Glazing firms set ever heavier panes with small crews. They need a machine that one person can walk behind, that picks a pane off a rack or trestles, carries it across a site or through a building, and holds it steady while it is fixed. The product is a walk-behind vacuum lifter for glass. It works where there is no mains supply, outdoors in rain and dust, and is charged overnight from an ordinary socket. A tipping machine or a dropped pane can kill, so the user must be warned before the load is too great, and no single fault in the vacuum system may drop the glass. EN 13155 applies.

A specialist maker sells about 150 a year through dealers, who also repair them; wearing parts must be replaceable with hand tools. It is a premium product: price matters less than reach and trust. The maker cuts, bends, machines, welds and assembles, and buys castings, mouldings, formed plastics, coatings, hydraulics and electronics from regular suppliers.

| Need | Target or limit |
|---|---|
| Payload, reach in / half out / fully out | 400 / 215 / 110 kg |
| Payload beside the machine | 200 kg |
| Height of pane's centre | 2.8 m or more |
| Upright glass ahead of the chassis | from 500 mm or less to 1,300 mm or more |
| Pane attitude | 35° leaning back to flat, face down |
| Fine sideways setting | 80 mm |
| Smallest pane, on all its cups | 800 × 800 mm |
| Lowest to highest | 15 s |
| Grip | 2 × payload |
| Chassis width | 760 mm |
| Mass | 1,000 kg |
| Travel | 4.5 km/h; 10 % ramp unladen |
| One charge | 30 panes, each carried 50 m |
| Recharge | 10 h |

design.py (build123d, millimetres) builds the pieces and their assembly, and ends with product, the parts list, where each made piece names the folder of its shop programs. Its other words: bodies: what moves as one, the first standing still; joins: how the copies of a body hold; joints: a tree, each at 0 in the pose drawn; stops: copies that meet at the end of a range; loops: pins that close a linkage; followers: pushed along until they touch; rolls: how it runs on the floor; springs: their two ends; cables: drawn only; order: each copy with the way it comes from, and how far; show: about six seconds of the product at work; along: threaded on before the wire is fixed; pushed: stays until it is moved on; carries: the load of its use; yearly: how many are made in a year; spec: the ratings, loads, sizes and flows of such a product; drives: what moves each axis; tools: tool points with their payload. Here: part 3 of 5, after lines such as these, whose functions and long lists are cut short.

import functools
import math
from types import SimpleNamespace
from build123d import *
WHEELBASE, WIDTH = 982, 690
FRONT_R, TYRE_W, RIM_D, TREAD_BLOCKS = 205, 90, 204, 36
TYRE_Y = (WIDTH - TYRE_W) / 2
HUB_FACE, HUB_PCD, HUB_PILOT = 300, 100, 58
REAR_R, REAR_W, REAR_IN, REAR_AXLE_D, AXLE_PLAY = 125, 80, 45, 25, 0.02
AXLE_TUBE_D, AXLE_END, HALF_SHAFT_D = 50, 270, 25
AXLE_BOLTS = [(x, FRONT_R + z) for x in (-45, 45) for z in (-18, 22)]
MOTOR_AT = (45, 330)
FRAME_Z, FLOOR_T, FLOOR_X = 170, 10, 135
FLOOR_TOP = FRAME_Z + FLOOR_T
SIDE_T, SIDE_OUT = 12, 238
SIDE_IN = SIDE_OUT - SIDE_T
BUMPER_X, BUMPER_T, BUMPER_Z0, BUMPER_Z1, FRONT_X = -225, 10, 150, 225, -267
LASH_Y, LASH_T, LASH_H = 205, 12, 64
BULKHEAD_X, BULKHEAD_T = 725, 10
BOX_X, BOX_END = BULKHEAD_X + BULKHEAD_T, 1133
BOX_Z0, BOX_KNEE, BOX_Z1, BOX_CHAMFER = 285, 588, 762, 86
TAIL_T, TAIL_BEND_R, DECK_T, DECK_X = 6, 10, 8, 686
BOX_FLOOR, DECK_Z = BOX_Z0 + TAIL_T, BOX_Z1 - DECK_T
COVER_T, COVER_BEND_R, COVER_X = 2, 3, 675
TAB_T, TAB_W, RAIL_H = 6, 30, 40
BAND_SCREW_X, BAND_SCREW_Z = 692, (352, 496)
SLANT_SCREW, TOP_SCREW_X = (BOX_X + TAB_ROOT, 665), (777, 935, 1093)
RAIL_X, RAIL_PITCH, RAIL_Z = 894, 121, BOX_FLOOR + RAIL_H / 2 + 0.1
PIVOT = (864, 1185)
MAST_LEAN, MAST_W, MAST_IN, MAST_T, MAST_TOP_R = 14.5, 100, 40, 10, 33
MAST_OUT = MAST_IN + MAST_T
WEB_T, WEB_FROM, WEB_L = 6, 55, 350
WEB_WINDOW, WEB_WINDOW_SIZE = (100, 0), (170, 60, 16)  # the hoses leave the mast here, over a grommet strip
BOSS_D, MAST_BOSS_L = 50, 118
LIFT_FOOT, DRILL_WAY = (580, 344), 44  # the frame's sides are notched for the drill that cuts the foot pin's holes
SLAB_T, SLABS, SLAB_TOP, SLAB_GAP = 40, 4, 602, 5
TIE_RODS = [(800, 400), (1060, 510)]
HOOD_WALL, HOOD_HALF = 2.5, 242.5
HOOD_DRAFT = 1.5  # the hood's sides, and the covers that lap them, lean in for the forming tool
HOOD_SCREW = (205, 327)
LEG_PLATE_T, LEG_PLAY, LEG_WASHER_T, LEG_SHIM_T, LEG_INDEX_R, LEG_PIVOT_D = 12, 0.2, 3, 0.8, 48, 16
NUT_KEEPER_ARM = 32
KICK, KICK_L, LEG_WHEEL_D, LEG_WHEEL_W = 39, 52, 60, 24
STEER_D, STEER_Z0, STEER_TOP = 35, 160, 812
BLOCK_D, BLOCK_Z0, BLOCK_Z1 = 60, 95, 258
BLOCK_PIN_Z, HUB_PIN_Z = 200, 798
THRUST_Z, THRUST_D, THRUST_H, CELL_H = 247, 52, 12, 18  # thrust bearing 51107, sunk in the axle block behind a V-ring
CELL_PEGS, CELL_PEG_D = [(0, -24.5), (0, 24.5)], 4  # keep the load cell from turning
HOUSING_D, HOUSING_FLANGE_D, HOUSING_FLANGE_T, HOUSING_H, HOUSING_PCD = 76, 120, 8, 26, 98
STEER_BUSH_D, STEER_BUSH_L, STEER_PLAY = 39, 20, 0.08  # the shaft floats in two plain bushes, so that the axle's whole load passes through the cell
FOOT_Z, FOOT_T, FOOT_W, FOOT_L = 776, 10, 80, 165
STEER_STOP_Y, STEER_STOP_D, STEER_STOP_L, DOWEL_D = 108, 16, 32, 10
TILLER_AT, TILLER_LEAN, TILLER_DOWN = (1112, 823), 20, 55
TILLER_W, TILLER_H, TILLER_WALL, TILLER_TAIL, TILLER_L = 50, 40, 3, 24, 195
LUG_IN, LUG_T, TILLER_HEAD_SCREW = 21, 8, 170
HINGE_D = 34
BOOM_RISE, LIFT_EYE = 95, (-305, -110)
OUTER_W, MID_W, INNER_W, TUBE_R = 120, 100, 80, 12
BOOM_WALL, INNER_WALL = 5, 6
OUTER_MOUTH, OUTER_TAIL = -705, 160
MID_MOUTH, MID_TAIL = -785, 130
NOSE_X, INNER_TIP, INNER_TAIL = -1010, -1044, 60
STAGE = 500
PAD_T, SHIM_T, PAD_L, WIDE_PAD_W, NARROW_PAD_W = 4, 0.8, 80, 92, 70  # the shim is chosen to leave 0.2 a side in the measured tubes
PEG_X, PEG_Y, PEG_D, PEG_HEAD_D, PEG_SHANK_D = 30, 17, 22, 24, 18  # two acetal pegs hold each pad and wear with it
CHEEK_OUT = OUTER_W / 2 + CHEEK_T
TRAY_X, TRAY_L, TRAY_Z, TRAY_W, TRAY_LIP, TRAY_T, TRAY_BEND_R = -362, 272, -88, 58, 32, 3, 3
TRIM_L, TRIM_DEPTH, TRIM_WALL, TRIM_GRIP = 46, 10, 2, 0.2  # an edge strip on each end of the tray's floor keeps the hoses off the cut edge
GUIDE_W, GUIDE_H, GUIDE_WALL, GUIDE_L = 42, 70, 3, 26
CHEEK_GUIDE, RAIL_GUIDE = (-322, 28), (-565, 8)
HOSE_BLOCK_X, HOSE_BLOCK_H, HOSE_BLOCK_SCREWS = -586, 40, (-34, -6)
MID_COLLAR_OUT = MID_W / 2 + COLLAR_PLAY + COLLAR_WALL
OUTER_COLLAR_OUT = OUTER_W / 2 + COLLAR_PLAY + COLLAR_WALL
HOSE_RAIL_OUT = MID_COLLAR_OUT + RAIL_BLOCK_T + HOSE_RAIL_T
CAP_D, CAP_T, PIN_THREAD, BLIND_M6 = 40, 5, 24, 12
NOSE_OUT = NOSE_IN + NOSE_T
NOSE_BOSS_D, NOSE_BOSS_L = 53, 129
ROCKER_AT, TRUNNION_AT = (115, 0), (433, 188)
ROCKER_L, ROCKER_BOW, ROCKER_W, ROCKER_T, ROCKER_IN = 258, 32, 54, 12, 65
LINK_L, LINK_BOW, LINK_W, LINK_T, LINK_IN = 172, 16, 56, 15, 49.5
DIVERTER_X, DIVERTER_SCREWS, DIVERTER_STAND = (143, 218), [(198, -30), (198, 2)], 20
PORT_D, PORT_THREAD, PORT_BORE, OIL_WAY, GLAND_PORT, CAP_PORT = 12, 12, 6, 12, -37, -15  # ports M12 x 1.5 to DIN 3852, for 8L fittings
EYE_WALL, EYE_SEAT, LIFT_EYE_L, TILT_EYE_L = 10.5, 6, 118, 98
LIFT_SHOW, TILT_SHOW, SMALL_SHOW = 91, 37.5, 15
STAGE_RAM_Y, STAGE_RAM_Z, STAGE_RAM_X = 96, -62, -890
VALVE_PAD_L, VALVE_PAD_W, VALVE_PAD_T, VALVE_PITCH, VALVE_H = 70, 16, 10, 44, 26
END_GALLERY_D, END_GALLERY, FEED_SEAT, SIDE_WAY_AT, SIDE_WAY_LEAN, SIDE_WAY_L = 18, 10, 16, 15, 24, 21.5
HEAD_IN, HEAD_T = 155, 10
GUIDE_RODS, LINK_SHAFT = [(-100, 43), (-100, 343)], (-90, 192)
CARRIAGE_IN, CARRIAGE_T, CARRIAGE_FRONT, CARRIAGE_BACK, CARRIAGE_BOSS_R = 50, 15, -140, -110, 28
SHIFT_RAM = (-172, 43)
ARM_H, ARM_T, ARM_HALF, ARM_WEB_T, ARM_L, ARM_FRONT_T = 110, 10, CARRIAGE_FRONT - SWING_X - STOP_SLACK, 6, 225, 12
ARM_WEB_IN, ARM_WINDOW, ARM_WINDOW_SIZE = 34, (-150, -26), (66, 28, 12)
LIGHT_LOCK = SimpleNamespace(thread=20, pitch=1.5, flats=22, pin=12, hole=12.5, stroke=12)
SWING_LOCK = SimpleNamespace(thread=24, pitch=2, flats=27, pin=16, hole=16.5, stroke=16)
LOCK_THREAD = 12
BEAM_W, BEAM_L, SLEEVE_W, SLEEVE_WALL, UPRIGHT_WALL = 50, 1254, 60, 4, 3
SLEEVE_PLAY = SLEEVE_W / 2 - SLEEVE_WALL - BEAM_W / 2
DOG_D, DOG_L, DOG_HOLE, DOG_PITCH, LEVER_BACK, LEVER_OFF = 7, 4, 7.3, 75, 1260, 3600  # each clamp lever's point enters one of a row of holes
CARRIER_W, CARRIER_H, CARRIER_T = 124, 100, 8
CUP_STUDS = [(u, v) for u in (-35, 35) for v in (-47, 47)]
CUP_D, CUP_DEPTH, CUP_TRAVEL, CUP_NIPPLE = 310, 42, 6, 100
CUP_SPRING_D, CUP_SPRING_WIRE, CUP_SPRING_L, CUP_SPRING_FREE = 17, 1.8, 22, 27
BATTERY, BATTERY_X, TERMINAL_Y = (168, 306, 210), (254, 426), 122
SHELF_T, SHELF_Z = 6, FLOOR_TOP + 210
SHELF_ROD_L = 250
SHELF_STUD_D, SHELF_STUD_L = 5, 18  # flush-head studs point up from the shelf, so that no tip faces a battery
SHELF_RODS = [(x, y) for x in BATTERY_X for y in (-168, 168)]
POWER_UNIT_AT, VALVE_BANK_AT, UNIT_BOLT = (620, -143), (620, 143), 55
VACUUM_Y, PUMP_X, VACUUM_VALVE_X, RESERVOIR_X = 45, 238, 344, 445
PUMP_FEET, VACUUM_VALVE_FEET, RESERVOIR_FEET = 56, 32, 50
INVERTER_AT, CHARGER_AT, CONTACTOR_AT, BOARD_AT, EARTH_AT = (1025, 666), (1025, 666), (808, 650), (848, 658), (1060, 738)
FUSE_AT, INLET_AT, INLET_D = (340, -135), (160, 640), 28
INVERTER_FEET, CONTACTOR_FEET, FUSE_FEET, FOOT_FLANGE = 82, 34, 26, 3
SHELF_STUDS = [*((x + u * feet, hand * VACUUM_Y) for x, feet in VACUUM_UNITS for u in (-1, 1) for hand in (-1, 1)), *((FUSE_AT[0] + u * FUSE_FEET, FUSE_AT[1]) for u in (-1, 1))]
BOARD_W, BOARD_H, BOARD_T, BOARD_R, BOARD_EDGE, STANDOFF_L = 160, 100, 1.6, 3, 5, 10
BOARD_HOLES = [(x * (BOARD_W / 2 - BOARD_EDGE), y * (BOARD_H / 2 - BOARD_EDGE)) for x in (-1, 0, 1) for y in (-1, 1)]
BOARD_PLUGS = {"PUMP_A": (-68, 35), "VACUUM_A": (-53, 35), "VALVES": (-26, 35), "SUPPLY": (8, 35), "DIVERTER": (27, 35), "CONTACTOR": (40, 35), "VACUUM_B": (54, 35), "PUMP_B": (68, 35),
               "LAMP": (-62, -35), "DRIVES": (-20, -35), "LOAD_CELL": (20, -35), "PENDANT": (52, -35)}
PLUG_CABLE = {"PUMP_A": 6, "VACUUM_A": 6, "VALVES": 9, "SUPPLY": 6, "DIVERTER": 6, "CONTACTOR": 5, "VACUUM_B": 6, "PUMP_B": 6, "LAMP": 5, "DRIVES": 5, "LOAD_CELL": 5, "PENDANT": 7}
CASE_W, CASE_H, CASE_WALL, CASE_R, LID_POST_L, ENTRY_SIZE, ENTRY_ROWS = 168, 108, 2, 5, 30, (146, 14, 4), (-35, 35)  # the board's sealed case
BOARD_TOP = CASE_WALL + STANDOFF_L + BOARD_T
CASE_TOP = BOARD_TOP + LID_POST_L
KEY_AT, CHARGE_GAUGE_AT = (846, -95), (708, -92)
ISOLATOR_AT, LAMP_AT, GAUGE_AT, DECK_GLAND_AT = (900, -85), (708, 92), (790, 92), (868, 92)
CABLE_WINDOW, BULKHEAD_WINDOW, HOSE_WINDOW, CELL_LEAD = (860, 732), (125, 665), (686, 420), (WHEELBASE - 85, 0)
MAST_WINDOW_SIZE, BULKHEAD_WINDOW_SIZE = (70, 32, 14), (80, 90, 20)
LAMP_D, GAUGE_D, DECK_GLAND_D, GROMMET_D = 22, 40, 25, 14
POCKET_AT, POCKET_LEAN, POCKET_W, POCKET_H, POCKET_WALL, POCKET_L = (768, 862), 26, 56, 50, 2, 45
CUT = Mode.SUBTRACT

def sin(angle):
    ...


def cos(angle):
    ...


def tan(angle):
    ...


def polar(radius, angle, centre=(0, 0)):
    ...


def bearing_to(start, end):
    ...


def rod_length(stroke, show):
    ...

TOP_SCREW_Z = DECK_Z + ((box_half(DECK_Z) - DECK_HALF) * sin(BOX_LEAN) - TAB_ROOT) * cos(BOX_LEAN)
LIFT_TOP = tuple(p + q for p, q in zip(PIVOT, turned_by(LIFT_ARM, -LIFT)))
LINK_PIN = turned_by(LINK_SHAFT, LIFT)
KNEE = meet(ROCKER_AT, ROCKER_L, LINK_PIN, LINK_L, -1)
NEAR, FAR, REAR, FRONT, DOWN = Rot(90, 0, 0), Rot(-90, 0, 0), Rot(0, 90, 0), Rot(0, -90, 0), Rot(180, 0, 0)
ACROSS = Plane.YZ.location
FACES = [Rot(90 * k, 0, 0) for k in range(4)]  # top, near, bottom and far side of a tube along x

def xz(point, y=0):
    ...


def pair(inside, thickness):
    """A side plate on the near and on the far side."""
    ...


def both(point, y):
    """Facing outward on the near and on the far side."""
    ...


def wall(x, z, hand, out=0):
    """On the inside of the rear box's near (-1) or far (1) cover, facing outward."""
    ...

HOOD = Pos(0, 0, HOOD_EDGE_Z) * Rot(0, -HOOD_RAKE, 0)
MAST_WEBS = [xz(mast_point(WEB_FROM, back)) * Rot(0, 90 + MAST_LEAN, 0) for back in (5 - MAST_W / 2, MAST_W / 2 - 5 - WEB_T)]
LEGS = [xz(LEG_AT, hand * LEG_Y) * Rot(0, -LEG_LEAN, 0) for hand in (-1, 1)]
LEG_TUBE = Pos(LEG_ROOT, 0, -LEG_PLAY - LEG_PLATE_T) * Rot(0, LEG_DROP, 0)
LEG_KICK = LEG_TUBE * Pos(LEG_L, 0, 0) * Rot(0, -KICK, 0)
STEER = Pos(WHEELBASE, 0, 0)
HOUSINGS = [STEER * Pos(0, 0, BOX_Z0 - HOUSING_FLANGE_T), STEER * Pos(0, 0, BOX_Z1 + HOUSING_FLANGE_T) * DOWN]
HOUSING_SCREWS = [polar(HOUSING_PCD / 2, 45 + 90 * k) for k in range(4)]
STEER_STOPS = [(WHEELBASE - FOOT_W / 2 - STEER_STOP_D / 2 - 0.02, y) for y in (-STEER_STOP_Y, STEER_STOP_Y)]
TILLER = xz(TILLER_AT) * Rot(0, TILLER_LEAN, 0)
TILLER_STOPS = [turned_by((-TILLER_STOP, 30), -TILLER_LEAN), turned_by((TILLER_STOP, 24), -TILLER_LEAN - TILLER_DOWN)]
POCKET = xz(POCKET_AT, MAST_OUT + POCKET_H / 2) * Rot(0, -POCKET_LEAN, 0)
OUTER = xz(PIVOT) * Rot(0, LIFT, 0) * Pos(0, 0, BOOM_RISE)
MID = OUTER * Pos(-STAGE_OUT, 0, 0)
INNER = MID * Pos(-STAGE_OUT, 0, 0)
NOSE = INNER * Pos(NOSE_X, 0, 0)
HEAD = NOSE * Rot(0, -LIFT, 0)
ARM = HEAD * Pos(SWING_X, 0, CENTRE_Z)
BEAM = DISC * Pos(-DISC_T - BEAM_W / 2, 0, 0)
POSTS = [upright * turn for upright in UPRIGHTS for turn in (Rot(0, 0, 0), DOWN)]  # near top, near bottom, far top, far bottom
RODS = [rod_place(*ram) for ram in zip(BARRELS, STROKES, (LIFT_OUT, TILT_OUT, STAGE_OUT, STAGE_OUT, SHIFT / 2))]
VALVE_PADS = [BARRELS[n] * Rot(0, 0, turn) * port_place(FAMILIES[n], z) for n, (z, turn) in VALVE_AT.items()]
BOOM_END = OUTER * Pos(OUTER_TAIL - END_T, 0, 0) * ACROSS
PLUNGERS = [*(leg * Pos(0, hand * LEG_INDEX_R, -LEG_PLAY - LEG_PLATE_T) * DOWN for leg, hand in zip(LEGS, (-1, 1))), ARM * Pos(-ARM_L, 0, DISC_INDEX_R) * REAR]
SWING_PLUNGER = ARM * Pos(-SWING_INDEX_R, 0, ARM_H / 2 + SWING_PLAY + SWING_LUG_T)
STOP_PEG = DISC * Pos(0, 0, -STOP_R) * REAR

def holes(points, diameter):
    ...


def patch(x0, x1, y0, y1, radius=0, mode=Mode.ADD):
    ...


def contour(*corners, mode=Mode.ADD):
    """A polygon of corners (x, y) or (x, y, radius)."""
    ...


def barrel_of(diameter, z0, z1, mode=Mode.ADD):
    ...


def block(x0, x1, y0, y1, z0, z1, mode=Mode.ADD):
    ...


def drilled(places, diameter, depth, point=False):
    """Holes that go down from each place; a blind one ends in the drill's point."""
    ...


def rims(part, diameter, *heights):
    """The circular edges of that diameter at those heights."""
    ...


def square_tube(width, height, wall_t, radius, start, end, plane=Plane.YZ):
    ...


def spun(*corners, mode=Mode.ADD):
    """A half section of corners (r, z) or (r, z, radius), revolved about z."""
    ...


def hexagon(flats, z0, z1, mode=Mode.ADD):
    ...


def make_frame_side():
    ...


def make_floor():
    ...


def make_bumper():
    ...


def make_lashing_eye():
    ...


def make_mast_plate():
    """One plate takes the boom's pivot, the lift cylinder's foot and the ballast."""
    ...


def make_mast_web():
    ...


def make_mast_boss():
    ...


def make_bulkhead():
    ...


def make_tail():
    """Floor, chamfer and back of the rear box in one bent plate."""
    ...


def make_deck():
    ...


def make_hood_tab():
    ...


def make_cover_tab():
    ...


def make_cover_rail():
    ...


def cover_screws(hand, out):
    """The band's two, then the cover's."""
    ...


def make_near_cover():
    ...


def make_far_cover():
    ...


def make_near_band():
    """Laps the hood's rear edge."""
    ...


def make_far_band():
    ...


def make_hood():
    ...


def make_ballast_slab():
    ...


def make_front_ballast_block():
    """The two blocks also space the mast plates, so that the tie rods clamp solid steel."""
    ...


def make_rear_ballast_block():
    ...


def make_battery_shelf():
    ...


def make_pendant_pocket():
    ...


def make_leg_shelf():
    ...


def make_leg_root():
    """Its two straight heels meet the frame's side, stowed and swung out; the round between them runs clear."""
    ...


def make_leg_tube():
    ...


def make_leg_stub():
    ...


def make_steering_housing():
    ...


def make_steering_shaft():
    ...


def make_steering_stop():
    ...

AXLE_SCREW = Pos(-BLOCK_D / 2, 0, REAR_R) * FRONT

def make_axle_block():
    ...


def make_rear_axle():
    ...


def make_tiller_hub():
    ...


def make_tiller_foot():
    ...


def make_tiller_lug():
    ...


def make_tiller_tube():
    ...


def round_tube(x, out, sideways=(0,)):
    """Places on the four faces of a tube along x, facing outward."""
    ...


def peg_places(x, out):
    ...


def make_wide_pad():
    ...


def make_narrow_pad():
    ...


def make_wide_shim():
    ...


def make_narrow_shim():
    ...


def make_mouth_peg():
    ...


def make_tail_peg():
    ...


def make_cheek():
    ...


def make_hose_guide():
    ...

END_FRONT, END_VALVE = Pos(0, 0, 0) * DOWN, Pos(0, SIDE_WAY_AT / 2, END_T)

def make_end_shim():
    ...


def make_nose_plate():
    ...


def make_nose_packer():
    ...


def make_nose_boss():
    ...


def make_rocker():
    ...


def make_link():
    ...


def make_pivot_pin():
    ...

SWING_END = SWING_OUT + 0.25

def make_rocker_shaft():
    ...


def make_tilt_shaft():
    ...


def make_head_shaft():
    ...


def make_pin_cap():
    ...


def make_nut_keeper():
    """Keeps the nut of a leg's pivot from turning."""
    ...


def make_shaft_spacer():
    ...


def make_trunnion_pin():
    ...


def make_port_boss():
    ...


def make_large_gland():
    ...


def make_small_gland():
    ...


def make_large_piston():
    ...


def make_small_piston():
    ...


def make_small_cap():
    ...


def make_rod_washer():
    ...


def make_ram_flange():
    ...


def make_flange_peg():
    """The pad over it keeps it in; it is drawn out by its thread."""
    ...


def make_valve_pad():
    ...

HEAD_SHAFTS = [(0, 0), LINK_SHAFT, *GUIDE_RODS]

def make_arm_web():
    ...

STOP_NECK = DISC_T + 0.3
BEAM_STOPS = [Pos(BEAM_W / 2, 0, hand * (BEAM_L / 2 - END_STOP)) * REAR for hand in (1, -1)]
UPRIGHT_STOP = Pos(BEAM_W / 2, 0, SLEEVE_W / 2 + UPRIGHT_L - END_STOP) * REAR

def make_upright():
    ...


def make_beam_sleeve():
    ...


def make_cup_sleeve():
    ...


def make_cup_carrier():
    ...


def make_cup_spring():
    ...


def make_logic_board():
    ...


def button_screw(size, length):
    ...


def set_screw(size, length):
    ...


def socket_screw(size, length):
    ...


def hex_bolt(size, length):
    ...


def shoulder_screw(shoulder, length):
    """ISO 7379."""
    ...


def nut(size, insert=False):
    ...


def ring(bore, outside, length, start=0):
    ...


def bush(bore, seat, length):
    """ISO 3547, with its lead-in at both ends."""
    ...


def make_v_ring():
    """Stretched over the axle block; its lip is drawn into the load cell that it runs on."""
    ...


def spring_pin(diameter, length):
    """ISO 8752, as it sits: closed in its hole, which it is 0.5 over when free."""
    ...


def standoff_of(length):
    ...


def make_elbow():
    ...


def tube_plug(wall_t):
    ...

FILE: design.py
def edge_trim(size, plate):
    """Rubber channel round a window in a plate that lies from z = 0 up."""
    width, height, radius = size
    with BuildPart() as trim:
        for grow, z0, z1 in ((0, 0, plate), (2, -2, 0), (2, plate, plate + 2)):
            with BuildSketch(Plane.XY.offset(z0)):
                RectangleRounded(width + 2 * grow, height + 2 * grow, radius + grow)
                RectangleRounded(width - 4, height - 4, radius - 2, mode=CUT)
            extrude(amount=z1 - z0)
    return trim.part


def make_tray_trim():
    """The plate's edge lies on the y axis, and the plate toward +x; the strip's lips are drawn into the plate that they grip."""
    half, gap = TRAY_T / 2 + TRIM_WALL, TRAY_T / 2
    lip = [(0, gap), (TRIM_DEPTH - 4, gap), (TRIM_DEPTH - 3, gap - TRIM_GRIP), (TRIM_DEPTH, gap - TRIM_GRIP), (TRIM_DEPTH, half, 1), (-TRIM_WALL, half, 3)]
    with BuildPart() as trim:
        with BuildSketch(Plane.XZ):
            contour(*lip, *((x, -z, *radius) for x, z, *radius in lip[::-1]))
        extrude(amount=TRIM_L / 2, both=True)
    return trim.part


def make_cable_gland():
    with BuildPart() as gland_:
        barrel_of(DECK_GLAND_D, -DECK_T, 0)
        hexagon(33, 0, 5)
        barrel_of(DECK_GLAND_D, 5, 10)
        hexagon(33, 10, 21)
        spun((0, 21), (16, 21), (16, 29, 6), (0, 29))
        barrel_of(17, -DECK_T, 29, CUT)
    return gland_.part


def make_mains_inlet():
    with BuildPart() as inlet:
        spun((0, -36), (INLET_D / 2, -36), (INLET_D / 2, 0), (20, 0), (20, 4), (18, 4), (18, 11, 3), (0, 11))
    return inlet.part


def make_earth_lug():
    """DIN 46234 ring terminal; its wire leaves toward -x."""
    with BuildPart() as lug:
        barrel_of(10, 0, 0.8)
        block(-16, 0, -2.5, 2.5, 0, 0.8)
        with Locations(Pos(0, 0, 2.2) * FRONT):
            barrel_of(4, 9, 16)
        barrel_of(5.3, 0, 0.8, CUT)
    return lug.part


def make_clamp_lever():
    face = -SLEEVE_WALL - 2 * SLEEVE_PLAY
    with BuildPart() as lever:
        barrel_of(DOG_D, face - DOG_L, face)
        barrel_of(10, face, 24)
        spun((0, 22), (9, 22), (12, 36), (12, 56, 5), (0, 56))
        with BuildSketch(Plane((6, 0, 46), x_dir=(0, 1, 0), z_dir=(cos(22), 0, sin(22)))):
            Ellipse(9, 8)
        with BuildSketch(Plane((88, 0, 80), x_dir=(0, 1, 0), z_dir=(cos(22), 0, sin(22)))):
            Ellipse(8, 5)
        loft()
    return lever.part


def plunger_body_of(lock):
    with BuildPart() as body:
        barrel_of(lock.thread, -LOCK_THREAD, 0)
        hexagon(lock.flats, 0, lock.stroke + 10)
        barrel_of(lock.pin + 0.1, -LOCK_THREAD, lock.stroke + 10, CUT)
        barrel_of(lock.pin + 4, 0, 3 + lock.stroke, CUT)
    return body.part


def plunger_pin_of(lock):
    tip, knob = 0.5 - LOCK_THREAD - lock.stroke, lock.stroke + 10.5
    with BuildPart() as bolt:
        barrel_of(lock.pin, tip, knob + 0.5)
        chamfer(rims(bolt, lock.pin, tip), 1)
        barrel_of(lock.pin + 3.8, 0, 3)
        spun((0, knob), (10, knob), (10, knob + 7.5, 3), (15, knob + 12.5), (15, knob + 21.5, 4), (0, knob + 21.5))
    return bolt.part


# ---------------------------------------------------------------- bought units
def make_transaxle():
    """About its axle, z toward the near side."""
    motor = (MOTOR_AT[0], MOTOR_AT[1] - FRONT_R)
    with BuildPart() as case:
        with BuildSketch(Plane.XY.offset(-80)):
            Circle(72)
            with Locations(motor):
                Circle(68)
            with Locations(Pos(motor[0] / 2, motor[1] / 2) * Rot(0, 0, bearing_to((0, 0), motor))):
                Rectangle(math.hypot(*motor), 128)
        extrude(amount=90)
        barrel_of(90, -110, 50)
        barrel_of(AXLE_TUBE_D, -AXLE_END, AXLE_END)
        with Locations(motor):
            barrel_of(124, 10, 165)  # motor
            barrel_of(126, 165, 195)  # spring-applied brake
            barrel_of(50, 195, 208)  # encoder
            block(50, 85, -30, 30, 70, 140)  # terminal box
        for z in (-SIDE_IN, SIDE_IN - 14):
            block(-60, 60, -32, 36, z, z + 14)
            drilled([(x, y - FRONT_R, z + 14) for x, y in AXLE_BOLTS], 10, 14)
        drilled([Pos(0, 0, AXLE_END), Pos(0, 0, -AXLE_END) * DOWN], HALF_SHAFT_D + 0.1, 150)
    return case.part


WHEEL_BOLTS = [polar(HUB_PCD / 2, 45 + 90 * k) for k in range(4)]


def make_half_shaft():
    with BuildPart() as shaft:
        barrel_of(HALF_SHAFT_D, AXLE_END - 149.5, AXLE_END + 0.5)
        barrel_of(56, AXLE_END + 0.5, HUB_FACE)
        barrel_of(126, HUB_FACE - 14, HUB_FACE)
        spun((0, HUB_FACE), (HUB_PILOT / 2, HUB_FACE), (HUB_PILOT / 2, HUB_FACE + 12, 3), (14, HUB_FACE + 12), (14, HUB_FACE + 24, 5), (0, HUB_FACE + 24))
        drilled([(*at, HUB_FACE) for at in WHEEL_BOLTS], 12, 14)
    return shaft.part


def make_rim():
    """8 inch rim, z from the tyre's middle."""
    r, face, lip = RIM_D / 2, HUB_FACE - TYRE_Y, 34
    with BuildPart() as rim:
        spun((HUB_PILOT / 2 + 0.1, face), (r - 22, face), (r - 8, face + 12), (r - 3, face + 12), (r - 3, -lip - 3, 4), (r + 10, -lip - 3), (r + 10, -lip), (r, -lip), (r, lip), (r + 10, lip), (r + 10, lip + 3), (r - 3, lip + 3, 4),
             (r - 3, face + 16), (r - 10, face + 16, 6), (r - 24, face + 4, 6), (HUB_PILOT / 2 + 0.1, face + 4))
        drilled([(*at, face + 4) for at in WHEEL_BOLTS], 13, 4)
        with Locations(Pos(r - 14, 0, face + 11) * Rot(0, -30, 0)):
            barrel_of(9, 0, 26)  # valve
    return rim.part


def make_tyre():
    r, half, lip = RIM_D / 2, TYRE_W / 2, 34
    with BuildPart() as tyre:
        spun((r, -lip), (r + 11, -lip), (r + 38, -half, 60), (FRONT_R - 28, -half, 60), (FRONT_R, 8 - half, 12), (FRONT_R, half - 8, 12), (FRONT_R - 28, half, 60), (r + 38, half, 60), (r + 11, lip), (r, lip))
        spun((r + 14, -lip + 8, 5), (FRONT_R - 18, -lip, 15), (FRONT_R - 18, lip, 15), (r + 14, lip - 8, 5), mode=CUT)
        for hand in (-1, 1):
            with BuildSketch(Plane.XY.offset(hand * 6)):
                with PolarLocations(FRONT_R, TREAD_BLOCKS, start_angle=hand * 90 / TREAD_BLOCKS + 90 / TREAD_BLOCKS + 2):
                    Rectangle(14, 11)
            extrude(amount=hand * half, mode=CUT)
    return tyre.part


def make_rear_wheel():
    hub = BLOCK_D / 2 + 0.5 - REAR_IN
    with BuildPart() as wheel:
        spun((REAR_AXLE_D / 2 + 0.05, hub), (28, hub), (30, 16), (74, 16, 6), (84, 0), (REAR_R, 0, 12), (REAR_R, REAR_W, 12), (92, REAR_W), (90, REAR_W - 3), (84, REAR_W - 3), (74, REAR_W - 18, 6), (34, REAR_W - 18, 5), (30, REAR_W), (REAR_AXLE_D / 2 + 0.05, REAR_W))
    return wheel.part


def make_leg_wheel():
    with BuildPart() as wheel:
        spun((8.1, 0), (LEG_WHEEL_D / 2, 0, 5), (LEG_WHEEL_D / 2, LEG_WHEEL_W, 5), (8.1, LEG_WHEEL_W))
    return wheel.part


def make_load_cell():
    with BuildPart() as cell:
        barrel_of(72, 0, CELL_H)
        barrel_of(STEER_D + 2, 0, CELL_H, CUT)
        with Locations(*CELL_PEGS):
            barrel_of(CELL_PEG_D, CELL_H, CELL_H + CELL_PEG_D)
        with Locations(Pos(0, 0, 7) * FRONT):
            barrel_of(10, 34, 48)
    return cell.part


def make_hinge_arbor():
    with BuildPart() as arbor:
        barrel_of(20, -LUG_IN, LUG_IN)
        barrel_of(28, -15, 15)
        drilled([Pos(0, 0, LUG_IN), Pos(0, 0, -LUG_IN) * DOWN], 10, 16)
    return arbor.part


def make_hinge_sleeve():
    with BuildPart() as sleeve_:
        barrel_of(HINGE_D + 0.08, -TILLER_H / 2, TILLER_H / 2)
        barrel_of(20.1, -TILLER_H / 2, TILLER_H / 2, CUT)
        barrel_of(28.1, -15.1, 15.1, CUT)
    return sleeve_.part


TILLER_ROWS = [(TILLER_L, -28, 28, 24), (235, -38, 29, 36), (290, -47, 31, 43), (350, -50, 33, 48), (405, -46, 34, 52), (432, -36, 30, 48)]  # height, front, back, half width
GRIP_Z, WING_Z = 362, 405


def make_tiller_head():
    with BuildPart() as head:
        for z, front, back, half in TILLER_ROWS:
            with BuildSketch(Plane.XY.offset(z)):
                patch(front, back, -half, half, 14)
        loft()
        inside = TILLER_WALL + 0.1
        with BuildSketch(Plane.XY.offset(TILLER_L)):
            RectangleRounded(TILLER_W - 2 * inside, TILLER_H - 2 * inside, 3)
        extrude(amount=-45)
        drilled(both((0, TILLER_HEAD_SCREW), TILLER_H / 2 - inside), 8, 15)
        add([make_tiller_grips(), make_tiller_wings()], mode=CUT)
    return head.part


def make_tiller_grips():
    with BuildPart() as grips:
        with BuildLine(Plane.YZ) as loop:
            FilletPolyline((0, GRIP_Z), (175, GRIP_Z + 12), (165, 290), (30, 218), (-30, 218), (-165, 290), (-175, GRIP_Z + 12), close=True, radius=32)
        with BuildSketch(Plane(loop.line @ 0, z_dir=loop.line % 0)):
            Circle(15)
        sweep(path=loop.line)
    return grips.part


def make_tiller_wings():
    with BuildPart() as wings:
        with Locations(Pos(-6, 0, WING_Z) * NEAR):
            barrel_of(20, -60, 60)
            for z in (-96, 56):
                barrel_of(38, z, z + 40)
                block(-36, 36, -6, 6, z + 4, z + 36)
    return wings.part


def make_belly_button():
    z, front, back, half = TILLER_ROWS[-1]
    with BuildPart() as button:
        with BuildSketch(Plane.XZ):
            contour((front - 2, z), (back + 14, z), (back + 14, z + 22, 16), (front - 2, z + 28, 22))
        extrude(amount=half, both=True)
    return button.part

def make_cup_plate():
    """z = 0 on its four bosses; the glass lies toward -z."""
    with BuildPart() as plate:
        spun((0, -21), (132, -21), (132, -15), (110, -12), (0, -12))
        barrel_of(40, -12, CUP_SPRING_L - CUP_TRAVEL)
        with Locations(*CUP_STUDS):
            barrel_of(22, -12, 0)
        drilled([(*at, 0) for at in CUP_STUDS], 10, 18)
        with Locations((CUP_NIPPLE, 0)):
            barrel_of(18, -13, 10)
            with Locations(Pos(0, 0, 2) * REAR):
                barrel_of(15, 0, 46)  # quick coupling
    return plate.part


def make_cup_seal():
    r = CUP_D / 2
    with BuildPart() as seal:
        spun((120, -13.36), (132, -15), (132, -21), (20, -21), (20, -27), (122, -27, 10), (r - 6, -CUP_DEPTH), (r, -CUP_DEPTH), (r, 3 - CUP_DEPTH), (r - 12, -26, 10), (r - 14, -9, 6), (120, -9))
    return seal.part


def make_battery():
    x, y, z = BATTERY
    with BuildPart() as battery:
        with BuildSketch():
            RectangleRounded(x, y, 8)
        extrude(amount=z)
        with Locations((0, -TERMINAL_Y), (0, TERMINAL_Y)):
            barrel_of(20, z, z + 20)
    return battery.part


def make_power_unit():
    with BuildPart() as unit:
        with BuildSketch():
            RectangleRounded(180, 144, 20)
        extrude(amount=200)  # tank
        block(-62, 62, -62, 62, 200, 255)  # pump and relief valve
        with Locations((0, 12)):
            barrel_of(114, 255, 440)  # motor
        with Locations((-74, -45)):
            barrel_of(24, 200, 228)  # filler
        block(54, 92, -25, 45, 300, 400)  # pump controller
        drilled([Pos(u * UNIT_BOLT, 0, 0) * DOWN for u in (-1, 1)], 10, 18)
    return unit.part


def make_valve_bank():
    with BuildPart() as bank:
        block(-85, 85, -40, 40, 0, 70)
        for x in (-56, 0, 56):
            block(x - 23, x + 23, -26, 26, 70, 118)
            with Locations(Pos(x, 0, 95) * NEAR):
                barrel_of(38, -70, 70)  # two coils
        drilled([Pos(u * UNIT_BOLT, 0, 0) * DOWN for u in (-1, 1)], 10, 18)
    return bank.part


def footed(feet, width):
    """A unit's base, with a hole for an M5 screw at each end."""
    block(-feet - 8, feet + 8, -width / 2, width / 2, 0, FOOT_FLANGE)
    drilled([(u * feet, 0, FOOT_FLANGE) for u in (-1, 1)], 5.5, FOOT_FLANGE)


def make_vacuum_pump():
    with BuildPart() as pump:
        footed(PUMP_FEET, 66)
        block(5, 46, -33, 33, 0, 92)
        with Locations(Pos(0, 0, 36) * REAR):
            barrel_of(58, -46, 5)
    return pump.part


def make_vacuum_valve():
    with BuildPart() as valve:
        footed(VACUUM_VALVE_FEET, 66)
        block(-22, 22, -33, 33, 0, 40)
        with Locations((0, -17), (0, 17)):
            barrel_of(28, 40, 84)  # release coil and vacuum switch
    return valve.part


def make_reservoir():
    with BuildPart() as tank:
        footed(RESERVOIR_FEET, 60)
        spun((0, 2), (40, 2), (40, 225, 30), (0, 225))
        barrel_of(16, 220, 238)
    return tank.part


def finned_box(width, height):
    with BuildPart() as box:
        footed(INVERTER_FEET, width)
        block(10 - INVERTER_FEET, INVERTER_FEET - 10, -width / 2, width / 2, 0, height)
        with GridLocations(0, width / 7, 1, 7):
            block(-40, INVERTER_FEET - 10, -2, 2, height, height + 10)
    return box.part


def make_inverter():
    return finned_box(120, 52)


def make_charger():
    return finned_box(110, 46)


def make_contactor():
    with BuildPart() as contactor:
        footed(CONTACTOR_FEET, 50)
        block(-24, 24, -25, 25, 0, 70)
        with Locations((-12, 0), (12, 0)):
            barrel_of(8, 70, 84)
    return contactor.part


def make_fuse():
    with BuildPart() as fuse:
        footed(FUSE_FEET, 70)
        block(-16, 16, -35, 35, 0, 32)
    return fuse.part


def make_isolator():
    with BuildPart() as switch:
        barrel_of(22, 0, DECK_T + 6)
        barrel_of(46, -42, 0)
    return switch.part


def make_isolator_knob():
    with BuildPart() as knob:
        spun((11, 0), (17, 0), (17, 7), (9, 12), (9, 20), (20, 23), (20, 36, 9), (0, 36), (0, 6), (11, 6))
    return knob.part


def make_lamp():
    with BuildPart() as lamp:
        spun((0, -DECK_T - 26), (LAMP_D / 2, -DECK_T - 26), (LAMP_D / 2, 0), (15, 0), (15, 6), (12, 6), (12, 26, 10), (0, 26))
    return lamp.part


def make_key_switch():
    with BuildPart() as switch:
        spun((0, -DECK_T - 42), (LAMP_D / 2, -DECK_T - 42), (LAMP_D / 2, 0), (15, 0), (15, 5, 2), (8, 5), (8, 8), (0, 8))
        block(-9, 9, -1.5, 1.5, 8, 22)  # key
    return switch.part


def make_charge_gauge():
    with BuildPart() as gauge:
        spun((0, -DECK_T - 26), (LAMP_D / 2, -DECK_T - 26), (LAMP_D / 2, 0), (15, 0), (15, 4, 2), (11, 4), (11, 3), (0, 3))
    return gauge.part


def make_board_case():
    with BuildPart() as case:
        with BuildSketch():
            RectangleRounded(CASE_W, CASE_H, CASE_R)
            holes(BOARD_HOLES, 3.4)
        extrude(amount=CASE_WALL)
        square_tube(CASE_W, CASE_H, CASE_WALL, CASE_R, 0, CASE_TOP, Plane.XY)
    return case.part


LID_HOLES = [at for at in BOARD_HOLES if at[0]]


def make_case_lid():
    with BuildPart() as lid:
        with BuildSketch():
            RectangleRounded(CASE_W, CASE_H, CASE_R)
            holes(LID_HOLES, 3.4)
            with Locations(*((0, row) for row in ENTRY_ROWS)):
                RectangleRounded(*ENTRY_SIZE, mode=CUT)
        extrude(amount=CASE_WALL)
    return lid.part


def cable_entry(row):
    """A rubber strip that buttons into the lid, and grips each cable of one row of plugs."""
    width, height, radius = ENTRY_SIZE
    with BuildPart() as entry:
        for grow, z0, z1 in ((0, 0, CASE_WALL), (1, -2, 0), (1.5, CASE_WALL, CASE_WALL + 3)):
            with BuildSketch(Plane.XY.offset(z0)):
                with Locations((0, row)):
                    RectangleRounded(width + 2 * grow, height + 2 * grow, radius + grow)
                for name, at in BOARD_PLUGS.items():
                    holes([at], PLUG_CABLE[name] + 0.2)
            extrude(amount=z1 - z0)
    return entry.part


def make_gauge():
    with BuildPart() as gauge:
        spun((0, -36), (5, -36), (5, -26), (GAUGE_D / 2, -26), (GAUGE_D / 2, 0), (24, 0), (24, 4, 2), (19, 4), (19, 2.5), (0, 2.5))
    return gauge.part


def make_pendant():
    inside = POCKET_WALL + 0.3
    with BuildPart() as pendant:
        with BuildSketch(Plane.XY.offset(-12)):
            RectangleRounded(POCKET_W - 2 * inside, POCKET_H - 2 * inside, 8)
        extrude(amount=12 + POCKET_L)
        with BuildSketch(Plane.XY.offset(POCKET_L)):
            RectangleRounded(POCKET_W, POCKET_H - 2, 8)
        extrude(amount=70)
        with Locations(Pos(0, POCKET_H / 2 - 1, POCKET_L + 35) * FAR):
            with GridLocations(24, 17, 2, 4):
                barrel_of(13, 0, 3)  # motion keys
        with Locations(Pos(0, 1 - POCKET_H / 2, POCKET_L + 50) * NEAR):
            barrel_of(16, 0, 3)  # grip key
        with Locations(*(Pos(hand * POCKET_W / 2, 0, POCKET_L + 35) * turn for hand, turn in ((-1, FRONT), (1, REAR)))):
            barrel_of(20, -3, 0, CUT)  # a sunk release key for each hand
            barrel_of(14, -3, -1)
    return pendant.part


def make_pendant_stop():
    with BuildPart() as stop:
        spun((0, 0), (13, 0), (13, 6), (21, 8), (21, 24, 6), (0, 24))
    return stop.part


def make_holding_valve():
    with BuildPart() as valve:
        block(-38, 38, -17, 17, 0, VALVE_H)
        with Locations(Pos(0, 0, VALVE_H / 2) * REAR):
            barrel_of(18, -50, 50)
        drilled([(u * VALVE_PITCH / 2, 0, VALVE_H) for u in (-1, 1)], 6.6, VALVE_H)
    return valve.part


END_VALVE_WAYS = [(0, -SIDE_WAY_AT / 2), (0, SIDE_WAY_AT / 2)]


def make_flanged_valve():
    with BuildPart() as valve:
        add(make_holding_valve())
        drilled([(*at, VALVE_H) for at in END_VALVE_WAYS], PORT_BORE, VALVE_H)
    return valve.part


DIVERTER_PORTS = [(y, 26) for y in (-32, 0, 32)]


def make_hose_block():
    with BuildPart() as junction:
        block(-17, 17, -124, 10, -HOSE_BLOCK_H, 0)
        chamfer(junction.edges().filter_by(Axis.Y), 5)
        drilled([(0, y, 0) for y in HOSE_BLOCK_SCREWS], 6.6, HOSE_BLOCK_H)
    return junction.part


def make_diverter():
    x0, x1 = DIVERTER_X
    with BuildPart() as valve:
        block(x0, x1, -50, 52, 0, 42)
        chamfer(valve.edges().filter_by(Axis.Z), 3)
        with Locations(Pos((x0 + x1) / 2 + 8, 52, 22) * FAR):
            barrel_of(36, 0, 32)  # coil
        for y, z in DIVERTER_PORTS:
            with Locations(Pos(x1, y, z) * REAR):
                barrel_of(19, 0, 16)
                barrel_of(13, 16, 30)
                barrel_of(18, 30, 62)  # hose ferrule
        drilled([(*at, 42) for at in DIVERTER_SCREWS], 9, 42)
    return valve.part


# ---------------------------------------------------------------- the robot
AXLE = Pos(0, 0, FRONT_R)
HUBS = [AXLE * NEAR, AXLE * FAR]
LEG_ENDS = [leg * LEG_KICK * Pos(KICK_L, 0, 0) * REAR for leg in LEGS]
SHELF_TOP = SHELF_Z + SHELF_T
INVERTER, CONTACTOR = (xz(at, -MAST_OUT) * NEAR for at in (INVERTER_AT, CONTACTOR_AT))
CHARGER, BOARD, EARTH = (xz(at, MAST_OUT) * FAR for at in (CHARGER_AT, BOARD_AT, EARTH_AT))
FUSE, INLET = Pos(*FUSE_AT, SHELF_TOP), Pos(BOX_END, *INLET_AT) * REAR
BULKHEADS = [Pos(BOX_X, 0, 0) * Rot(0, 0, 180) * ACROSS, Pos(BULKHEAD_X, 0, 0) * ACROSS]
LEG_SEATS = [leg * Pos(0, 0, -LEG_PLAY - LEG_PLATE_T) * DOWN for leg in LEGS]
VALVE_SEATS = [*(pad * Pos(0, 0, VALVE_PAD_T) for pad in VALVE_PADS), BOOM_END * END_VALVE]
NUT_KEEPERS = [leg * Pos(0, 0, LEG_PLATE_T) * Rot(0, 0, 180) for leg in LEGS]
TRAY_ENDS = [OUTER * Pos(x, -CHEEK_OUT - TRAY_W / 2, TRAY_Z + TRAY_T / 2) * Rot(0, 0, turn) for x, turn in ((TRAY_X, 0), (TRAY_X + TRAY_L, 180))]
GUIDES = [OUTER * xz(CHEEK_GUIDE, -CHEEK_OUT - GUIDE_W / 2) * NEAR, MID * xz(RAIL_GUIDE, -HOSE_RAIL_OUT - GUIDE_W / 2) * NEAR]
RAM_FLANGES = [MID * Pos(MID_MOUTH, STAGE_RAM_Y, STAGE_RAM_Z) * FRONT, HEAD * xz(SHIFT_RAM, -CARRIAGE_IN - CARRIAGE_T) * NEAR * Rot(0, 0, 90)]
TRUNNIONS = [NOSE * place for place in (xz(TRUNNION_AT, -NOSE_OUT) * NEAR, xz(TRUNNION_AT, NOSE_OUT) * FAR * Rot(0, 0, 180))]
DIVERTER = NOSE * Pos(0, -NOSE_OUT - DIVERTER_STAND, 0) * NEAR
PIVOT_END = OUTER * xz((0, -BOOM_RISE), -CHEEK_OUT) * NEAR
PIN_ENDS = [  # near and far in turn; the swing pin's top and bottom last
    PIVOT_END, OUTER * xz((0, -BOOM_RISE), CHEEK_OUT) * FAR, *(OUTER * end for end in both(LIFT_EYE, CHEEK_OUT)), *both(LIFT_FOOT, MAST_OUT),
    *both((WHEELBASE, REAR_R), REAR_IN + REAR_W + 0.5), *(NOSE * end for at in (ROCKER_AT, KNEE) for end in both(at, ROCKER_IN + ROCKER_T)),
    *(HEAD * end for at in HEAD_SHAFTS for end in both(at, HEAD_IN + HEAD_T)), ARM * Pos(0, 0, SWING_END), ARM * Pos(0, 0, -SWING_END) * DOWN]
LONG_BUSHES = [*both(PIVOT, MAST_BOSS_L / 2 - 30), *both(LIFT_FOOT, MAST_IN - 30.5), *both(LIFT_TOP, LIFT_EYE_L / 2 - 30)]
TILT_BUSHES = [NOSE * end for at, length in ((KNEE, TILT_EYE_L), ((0, 0), NOSE_BOSS_L), (ROCKER_AT, NOSE_BOSS_L)) for end in both(at, length / 2 - 30)]
LINK_BUSHES = [NOSE * end for at in (KNEE, LINK_PIN) for end in both(at, LINK_IN)]
SHORT_BUSHES = [HEAD * end for at in GUIDE_RODS for end in both(at, CARRIAGE_IN)]
MOUTH_PEGS = [section * place for section, mouth, width in ((OUTER, OUTER_MOUTH, OUTER_W), (MID, MID_MOUTH, MID_W)) for place in peg_places(mouth + PEG_X, width / 2)]
TAIL_PEGS = [section * place for section, tail, width in ((MID, MID_TAIL, MID_W), (INNER, INNER_TAIL, INNER_W)) for place in peg_places(tail - PEG_X, width / 2)]
WIDE_WASHERS = [*(section * place for section, mouth, out in ((OUTER, OUTER_MOUTH, OUTER_COLLAR_OUT), (MID, MID_MOUTH, MID_COLLAR_OUT)) for place in round_tube(mouth + PEG_X, out)),
                STOP_PEG * Pos(0, 0, -STOP_NECK) * DOWN]  # over each pair of mouth pegs, and on the disc's peg
END_STOPS = [*(post * UPRIGHT_STOP for post in POSTS), *(BEAM * NEAR * place for place in BEAM_STOPS)]
ROD_END = RODS[3] * Pos(0, 0, rod_length(STAGE, SMALL_SHOW))
TIE_END = MAST_OUT + SLABS * SLAB_T
TIE_ROD_L = 2 * (TIE_END + 21)
HOOD_SEATS = both(HOOD_SCREW, HOOD_HALF + 0.15 - (HOOD.inverse() * xz(HOOD_SCREW)).position.Z * tan(HOOD_DRAFT))
GAUGES = [Pos(GAUGE_AT[0], hand * GAUGE_AT[1], BOX_Z1) for hand in (-1, 1)]


def slideway(outside, mouth, width, inside, tail, inner_width):
    """Where one stage's shims and pads lie: four in the outer tube's mouth, then four on the inner tube's tail. Each shim is next to the wall that carries it."""
    def ring_at(mouth_z, tail_z):
        return [*(outside * Pos(mouth, 0, 0) * face * Pos(0, 0, width / 2 - BOOM_WALL - mouth_z) for face in FACES),
                *(inside * Pos(tail, 0, 0) * face * Rot(0, 0, 180) * Pos(0, 0, inner_width / 2 + tail_z) for face in FACES)]
    return ring_at(SHIM_T, 0), ring_at(SHIM_T + PAD_T, SHIM_T)


WIDE_SHIMS, WIDE_PADS = slideway(OUTER, OUTER_MOUTH, OUTER_W, MID, MID_TAIL, MID_W)
NARROW_SHIMS, NARROW_PADS = slideway(MID, MID_MOUTH, MID_W, INNER, INNER_TAIL, INNER_W)

if __name__ == "__main__":
    hood_tab, cover_rail, cover_tab, frame_side, lashing_eye, mast_plate = make_hood_tab(), make_cover_rail(), make_cover_tab(), make_frame_side(), make_lashing_eye(), make_mast_plate()
    mast_web, bulkhead, slab, leg_shelf, leg_root, leg_tube, leg_stub = make_mast_web(), make_bulkhead(), make_ballast_slab(), make_leg_shelf(), make_leg_root(), make_leg_tube(), make_leg_stub()
    housing, steering_stop, tiller_lug, cheek, hose_guide = make_steering_housing(), make_steering_stop(), make_tiller_lug(), make_cheek(), make_hose_guide()
    wide_pad, wide_shim, narrow_pad, narrow_shim = make_wide_pad(), make_wide_shim(), make_narrow_pad(), make_narrow_shim()
    mast_trim, bulkhead_trim, arm_trim = edge_trim(MAST_WINDOW_SIZE, MAST_T), edge_trim(BULKHEAD_WINDOW_SIZE, BULKHEAD_T), edge_trim(ARM_WINDOW_SIZE, ARM_WEB_T)
    web_trim, tray_trim = edge_trim(WEB_WINDOW_SIZE, WEB_T), make_tray_trim()
    nose_plate, nose_boss, rocker, link, pivot_pin, rocker_shaft, head_shaft = make_nose_plate(), make_nose_boss(), make_rocker(), make_link(), make_pivot_pin(), make_rocker_shaft(), make_head_shaft()
    pin_cap, spacer, trunnion_pin, port_boss, rod_washer, ram_flange, valve_pad = make_pin_cap(), make_shaft_spacer(), make_trunnion_pin(), make_port_boss(), make_rod_washer(), make_ram_flange(), make_valve_pad()
    mouth_peg, tail_peg, flange_peg, end_shim, nose_packer, tilt_shaft, nut_keeper = make_mouth_peg(), make_tail_peg(), make_flange_peg(), make_end_shim(), make_nose_packer(), make_tilt_shaft(), make_nut_keeper()
    large_gland, small_gland, large_piston, small_piston, small_cap = make_large_gland(), make_small_gland(), make_large_piston(), make_small_piston(), make_small_cap()
    arm_web, upright, beam_sleeve, cup_sleeve, cup_carrier, cup_spring = make_arm_web(), make_upright(), make_beam_sleeve(), make_cup_sleeve(), make_cup_carrier(), make_cup_spring()
    half_shaft, rim, tyre, rear_wheel, leg_wheel, plunger_body, plunger_pin = make_half_shaft(), make_rim(), make_tyre(), make_rear_wheel(), make_leg_wheel(), plunger_body_of(LIGHT_LOCK), plunger_pin_of(LIGHT_LOCK)
    cup_plate, cup_seal, cup_screw, clamp_lever, elbow, holding_valve = make_cup_plate(), make_cup_seal(), shoulder_screw(12, CARRIER_T + CUP_SPRING_L), make_clamp_lever(), make_elbow(), make_holding_valve()
    battery, vacuum_pump, vacuum_valve, reservoir, gauge, standoff, lid_post = make_battery(), make_vacuum_pump(), make_vacuum_valve(), make_reservoir(), make_gauge(), standoff_of(STANDOFF_L), standoff_of(LID_POST_L)
    leg_pivot, leg_axle, beam_plug, upright_plug = shoulder_screw(16, LEG_WASHER_T + LEG_SHIM_T + LEG_PLATE_T + LEG_PLAY), shoulder_screw(16, LEG_WHEEL_W + 1), tube_plug(SLEEVE_WALL), tube_plug(UPRIGHT_WALL)
    assembly = Compound(children=[
        Pos(0, 0, FRAME_Z) * make_floor(),  # Floor-1
        *[place * frame_side for place in pair(SIDE_IN, SIDE_T)],  # Frame side
        Pos(BUMPER_X, 0, 0) * ACROSS * make_bumper(),  # Bumper-1
        *[Pos(BUMPER_X, 0, (BUMPER_Z0 + BUMPER_Z1) / 2) * place * lashing_eye for place in pair(LASH_Y, LASH_T)],  # Lashing eye
        *[place * mast_plate for place in pair(MAST_IN, MAST_T)],  # Mast plate
        *[place * mast_web for place in MAST_WEBS],  # Mast web
        *[place * Pos(*WEB_WINDOW) * web_trim for place in MAST_WEBS],  # Web trim
        xz(PIVOT) * NEAR * make_mast_boss(),  # Mast boss-1
        *[place * bulkhead for place in BULKHEADS],  # Bulkhead
        *[place * Pos(*BULKHEAD_WINDOW) * bulkhead_trim for place in BULKHEADS],  # Bulkhead trim
        *[place * Pos(*at) * mast_trim for at in (CABLE_WINDOW, HOSE_WINDOW) for place in pair(MAST_IN, MAST_T)],  # Mast trim
        Pos(0, 0, 0) * make_tail(),  # Tail plate-1
        Pos(0, 0, DECK_Z) * make_deck(),  # Deck-1
        *[wall(BAND_SCREW_X, z, hand, -0.15 - HOOD_WALL - TAB_T) * hood_tab for z in BAND_SCREW_Z for hand in (-1, 1)],  # Hood tab
        *[wall(x, z, hand, -TAB_T) * Rot(0, 0, turn - hand * side) * cover_tab for x, z, turn, side in ((*SLANT_SCREW, 180, 0), *((x, TOP_SCREW_Z, 0, 90) for x in TOP_SCREW_X)) for hand in (-1, 1)],  # Cover tab
        *[wall(RAIL_X, RAIL_Z, hand, -TAB_T) * cover_rail for hand in (-1, 1)],  # Cover rail
        POCKET * make_pendant_pocket(),  # Pendant pocket-1
        HOOD * make_hood(),  # Hood-1
        Pos(0, 0, 0) * make_near_cover(),  # Near cover-1
        Pos(0, 0, 0) * make_far_cover(),  # Far cover-1
        Pos(0, 0, 0) * make_near_band(),  # Near band-1
        Pos(0, 0, 0) * make_far_band(),  # Far band-1
        *[place * button_screw(6, 12) for places in zip(cover_screws(-1, COVER_T), cover_screws(1, COVER_T)) for place in places],  # Cover screw
        *[seat * ring(6.4, 12, 1.6) for seat in HOOD_SEATS],  # Hood washer
        *[seat * Pos(0, 0, 1.6) * button_screw(6, 16) for seat in HOOD_SEATS],  # Hood screw
        *[place * slab for k in range(SLABS) for place in pair(MAST_OUT + k * SLAB_T, SLAB_T)],  # Ballast slab
        Pos(0, MAST_IN, 0) * NEAR * make_front_ballast_block(),  # Front ballast block-1
        Pos(0, MAST_IN, 0) * NEAR * make_rear_ballast_block(),  # Rear ballast block-1
        *[xz(at) * NEAR * Pos(0, 0, TIE_ROD_L / 2) * ring(0, 16, TIE_ROD_L, -TIE_ROD_L) for at in TIE_RODS],  # Tie rod
        *[place * nut(16, True) for at in TIE_RODS for place in both(at, TIE_END)],  # Tie nut

        AXLE * NEAR * make_transaxle(),  # Transaxle-1
        *[place * hex_bolt(10, 25) for at in AXLE_BOLTS for place in both(at, SIDE_OUT)],  # Axle bolt
        *[hub * half_shaft for hub in HUBS],  # Half shaft
        *[hub * Pos(0, 0, TYRE_Y) * rim for hub in HUBS],  # Rim
        *[hub * Pos(0, 0, TYRE_Y) * tyre for hub in HUBS],  # Tyre
        *[hub * Pos(*at, HUB_FACE + 4) * hex_bolt(12, 16) for at in WHEEL_BOLTS for hub in HUBS],  # Wheel bolt

        *[place * leg_shelf for place in (LEGS[0], LEGS[1] * Pos(0, 0, LEG_PLATE_T) * DOWN)],  # Leg shelf
        *[place * leg_root for place in (LEGS[0] * Pos(0, 0, -LEG_PLAY - LEG_PLATE_T), LEGS[1] * Pos(0, 0, -LEG_PLAY) * DOWN)],  # Leg root
        *[leg * LEG_TUBE * leg_tube for leg in LEGS],  # Leg tube
        *[leg * LEG_KICK * leg_stub for leg in LEGS],  # Leg stub
        *[seat * ring(LEG_PIVOT_D, 22, LEG_SHIM_T) for seat in LEG_SEATS],  # Leg shim
        *[seat * Pos(0, 0, LEG_SHIM_T) * ring(17, 30, LEG_WASHER_T) for seat in LEG_SEATS],  # Leg washer
        *[seat * Pos(0, 0, LEG_SHIM_T + LEG_WASHER_T) * leg_pivot for seat in LEG_SEATS],  # Leg pivot screw
        *[leg * Pos(0, 0, LEG_PLATE_T) * nut(12) for leg in LEGS],  # Leg lock nut
        *[place * nut_keeper for place in NUT_KEEPERS],  # Nut keeper
        *[place * Pos(NUT_KEEPER_ARM, 0, CAP_T) * button_screw(6, 12) for place in NUT_KEEPERS],  # Nut keeper screw
        *[end * Pos(0, 0, 0.5) * leg_wheel for end in LEG_ENDS],  # Leg wheel
        *[end * Pos(0, 0, LEG_WHEEL_W + 1) * leg_axle for end in LEG_ENDS],  # Leg wheel screw
        *[place * plunger_body for place in PLUNGERS],  # Plunger body
        *[place * plunger_pin for place in PLUNGERS],  # Plunger pin
        SWING_PLUNGER * plunger_body_of(SWING_LOCK),  # Swing plunger body-1
        SWING_PLUNGER * plunger_pin_of(SWING_LOCK),  # Swing plunger pin-1

        *[place * housing for place in HOUSINGS],  # Steering housing
        *[place * Pos(*at, 0) * DOWN * button_screw(6, 16) for at in HOUSING_SCREWS for place in HOUSINGS],  # Housing screw
        *[place * Pos(0, 0, HOUSING_H - STEER_BUSH_L) * bush(STEER_D, STEER_BUSH_D, STEER_BUSH_L) for place in HOUSINGS],  # Steering bush
        STEER * make_v_ring(),  # Steering seal-1
        STEER * Pos(0, 0, THRUST_Z + THRUST_H) * make_load_cell(),  # Load cell-1
        STEER * Pos(0, 0, THRUST_Z + THRUST_H / 2) * ring(STEER_D + 2, THRUST_D, THRUST_H / 2),  # Thrust bearing top-1
        STEER * Pos(0, 0, THRUST_Z) * ring(STEER_D, THRUST_D, THRUST_H / 2),  # Thrust bearing base-1
        STEER * make_steering_shaft(),  # Steering shaft-1
        STEER * make_axle_block(),  # Axle block-1
        xz((WHEELBASE, REAR_R)) * NEAR * make_rear_axle(),  # Rear axle-1
        STEER * AXLE_SCREW * Pos(0, 0, 16 - (BLOCK_D - REAR_AXLE_D + AXLE_PLAY) / 2) * set_screw(10, 16),  # Axle set screw-1
        *[place * rear_wheel for place in both((WHEELBASE, REAR_R), REAR_IN)],  # Rear wheel
        STEER * make_tiller_hub(),  # Tiller hub-1
        STEER * Pos(0, 0, FOOT_Z) * make_tiller_foot(),  # Tiller foot-1
        *[xz(TILLER_AT) * place * tiller_lug for place in pair(LUG_IN, LUG_T)],  # Tiller lug
        *[xz((WHEELBASE, z)) * NEAR * spring_pin(DOWEL_D, 55) for z in (BLOCK_PIN_Z, HUB_PIN_Z)],  # Cross pin
        *[xz(TILLER_AT) * xz(at) * NEAR * spring_pin(DOWEL_D, 60) for at in TILLER_STOPS],  # Tiller stop
        *[Pos(*at, DECK_Z) * steering_stop for at in STEER_STOPS],  # Steering stop
        xz(TILLER_AT) * NEAR * make_hinge_arbor(),  # Spring hinge arbor-1
        xz(TILLER_AT) * NEAR * make_hinge_sleeve(),  # Spring hinge sleeve-1
        *[place * button_screw(10, 20) for place in both(TILLER_AT, LUG_IN + LUG_T)],  # Hinge screw
        TILLER * make_tiller_tube(),  # Tiller tube-1
        TILLER * make_tiller_head(),  # Tiller head-1
        TILLER * make_tiller_grips(),  # Tiller grips-1
        TILLER * make_tiller_wings(),  # Throttle wings-1
        TILLER * make_belly_button(),  # Belly button-1

        *[TILLER * place * button_screw(8, 16) for place in both((0, TILLER_HEAD_SCREW), TILLER_H / 2)],  # Tiller screw

        *[Pos(x, 0, FLOOR_TOP) * battery for x in BATTERY_X],  # Battery
        Pos(0, 0, SHELF_Z) * make_battery_shelf(),  # Battery shelf-1
        *[Pos(*at, FRAME_Z - 10 + SHELF_ROD_L) * ring(0, 8, SHELF_ROD_L, -SHELF_ROD_L) for at in SHELF_RODS],  # Shelf rod
        *[Pos(*at, z) * turn * nut(8, True) for z, turn in ((SHELF_TOP, Rot(0, 0, 0)), (FRAME_Z, DOWN)) for at in SHELF_RODS],  # Shelf nut
        Pos(*POWER_UNIT_AT, FLOOR_TOP) * make_power_unit(),  # Hydraulic power unit-1
        Pos(*VALVE_BANK_AT, FLOOR_TOP) * make_valve_bank(),  # Valve bank-1
        *[Pos(x + u * UNIT_BOLT, y, FRAME_Z) * DOWN * hex_bolt(10, 25) for x, y in (POWER_UNIT_AT, VALVE_BANK_AT) for u in (-1, 1)],  # Unit bolt
        *[Pos(PUMP_X, hand * VACUUM_Y, SHELF_TOP) * vacuum_pump for hand in (-1, 1)],  # Vacuum pump
        *[Pos(VACUUM_VALVE_X, hand * VACUUM_Y, SHELF_TOP) * vacuum_valve for hand in (-1, 1)],  # Vacuum valve
        *[Pos(RESERVOIR_X, hand * VACUUM_Y, SHELF_TOP) * reservoir for hand in (-1, 1)],  # Vacuum reservoir
        *[Pos(*at, SHELF_Z) * ring(0, SHELF_STUD_D, SHELF_STUD_L) for at in SHELF_STUDS],  # Shelf stud
        *[Pos(*at, SHELF_TOP + FOOT_FLANGE) * nut(SHELF_STUD_D, True) for at in SHELF_STUDS],  # Stud nut
        INVERTER * make_inverter(),  # Traction inverter-1
        CONTACTOR * make_contactor(),  # Main contactor-1
        FUSE * make_fuse(),  # Fuse box-1
        CHARGER * make_charger(),  # Charger-1
        INLET * make_mains_inlet(),  # Mains inlet-1
        INLET * Pos(0, 0, -TAIL_T - 6) * ring(INLET_D, 36, 6),  # Inlet nut-1
        EARTH * ring(5.3, 10, 0.6),  # Earth lock washer-1
        EARTH * Pos(0, 0, 0.6) * make_earth_lug(),  # Earth lug-1
        EARTH * Pos(0, 0, 1.4) * socket_screw(5, 10),  # Earth screw-1
        *[unit * Pos(u * feet, 0, FOOT_FLANGE) * socket_screw(5, 12) for unit, feet in ((INVERTER, INVERTER_FEET), (CONTACTOR, CONTACTOR_FEET), (CHARGER, INVERTER_FEET)) for u in (-1, 1)],  # Unit screw
        BOARD * make_board_case(),  # Board case-1
        *[BOARD * Pos(*at, CASE_WALL) * standoff for at in BOARD_HOLES],  # Board standoff
        BOARD * Pos(0, 0, BOARD_TOP - BOARD_T) * make_logic_board(),  # Logic board-1
        *[BOARD * Pos(*at, BOARD_TOP) * socket_screw(3, 6) for at in BOARD_HOLES if at not in LID_HOLES],  # Board screw
        *[BOARD * Pos(*at, BOARD_TOP) * lid_post for at in LID_HOLES],  # Lid post
        BOARD * Pos(0, 0, CASE_TOP) * make_case_lid(),  # Case lid-1
        BOARD * Pos(0, 0, CASE_TOP) * cable_entry(ENTRY_ROWS[0]),  # Upper cable entry-1
        BOARD * Pos(0, 0, CASE_TOP) * cable_entry(ENTRY_ROWS[1]),  # Lower cable entry-1
        *[BOARD * Pos(*at, CASE_TOP + CASE_WALL) * socket_screw(3, 6) for at in LID_HOLES],  # Lid screw
        Pos(*ISOLATOR_AT, DECK_Z) * make_isolator(),  # Emergency isolator-1
        Pos(*ISOLATOR_AT, BOX_Z1) * make_isolator_knob(),  # Isolator knob-1
        Pos(*LAMP_AT, BOX_Z1) * make_lamp(),  # Vacuum lamp-1
        Pos(*LAMP_AT, DECK_Z - 6) * ring(LAMP_D, 29, 6),  # Lamp nut-1
        Pos(*KEY_AT, BOX_Z1) * make_key_switch(),  # Key switch-1
        Pos(*KEY_AT, DECK_Z - 6) * ring(LAMP_D, 29, 6),  # Key switch nut-1
        Pos(*CHARGE_GAUGE_AT, BOX_Z1) * make_charge_gauge(),  # Battery gauge-1
        Pos(*CHARGE_GAUGE_AT, DECK_Z - 6) * ring(LAMP_D, 29, 6),  # Battery gauge nut-1
        *[place * gauge for place in GAUGES],  # Vacuum gauge
        *[place * Pos(0, 0, -DECK_T - 6) * ring(GAUGE_D, 48, 6) for place in GAUGES],  # Gauge nut
        Pos(*DECK_GLAND_AT, BOX_Z1) * make_cable_gland(),  # Cable gland-1
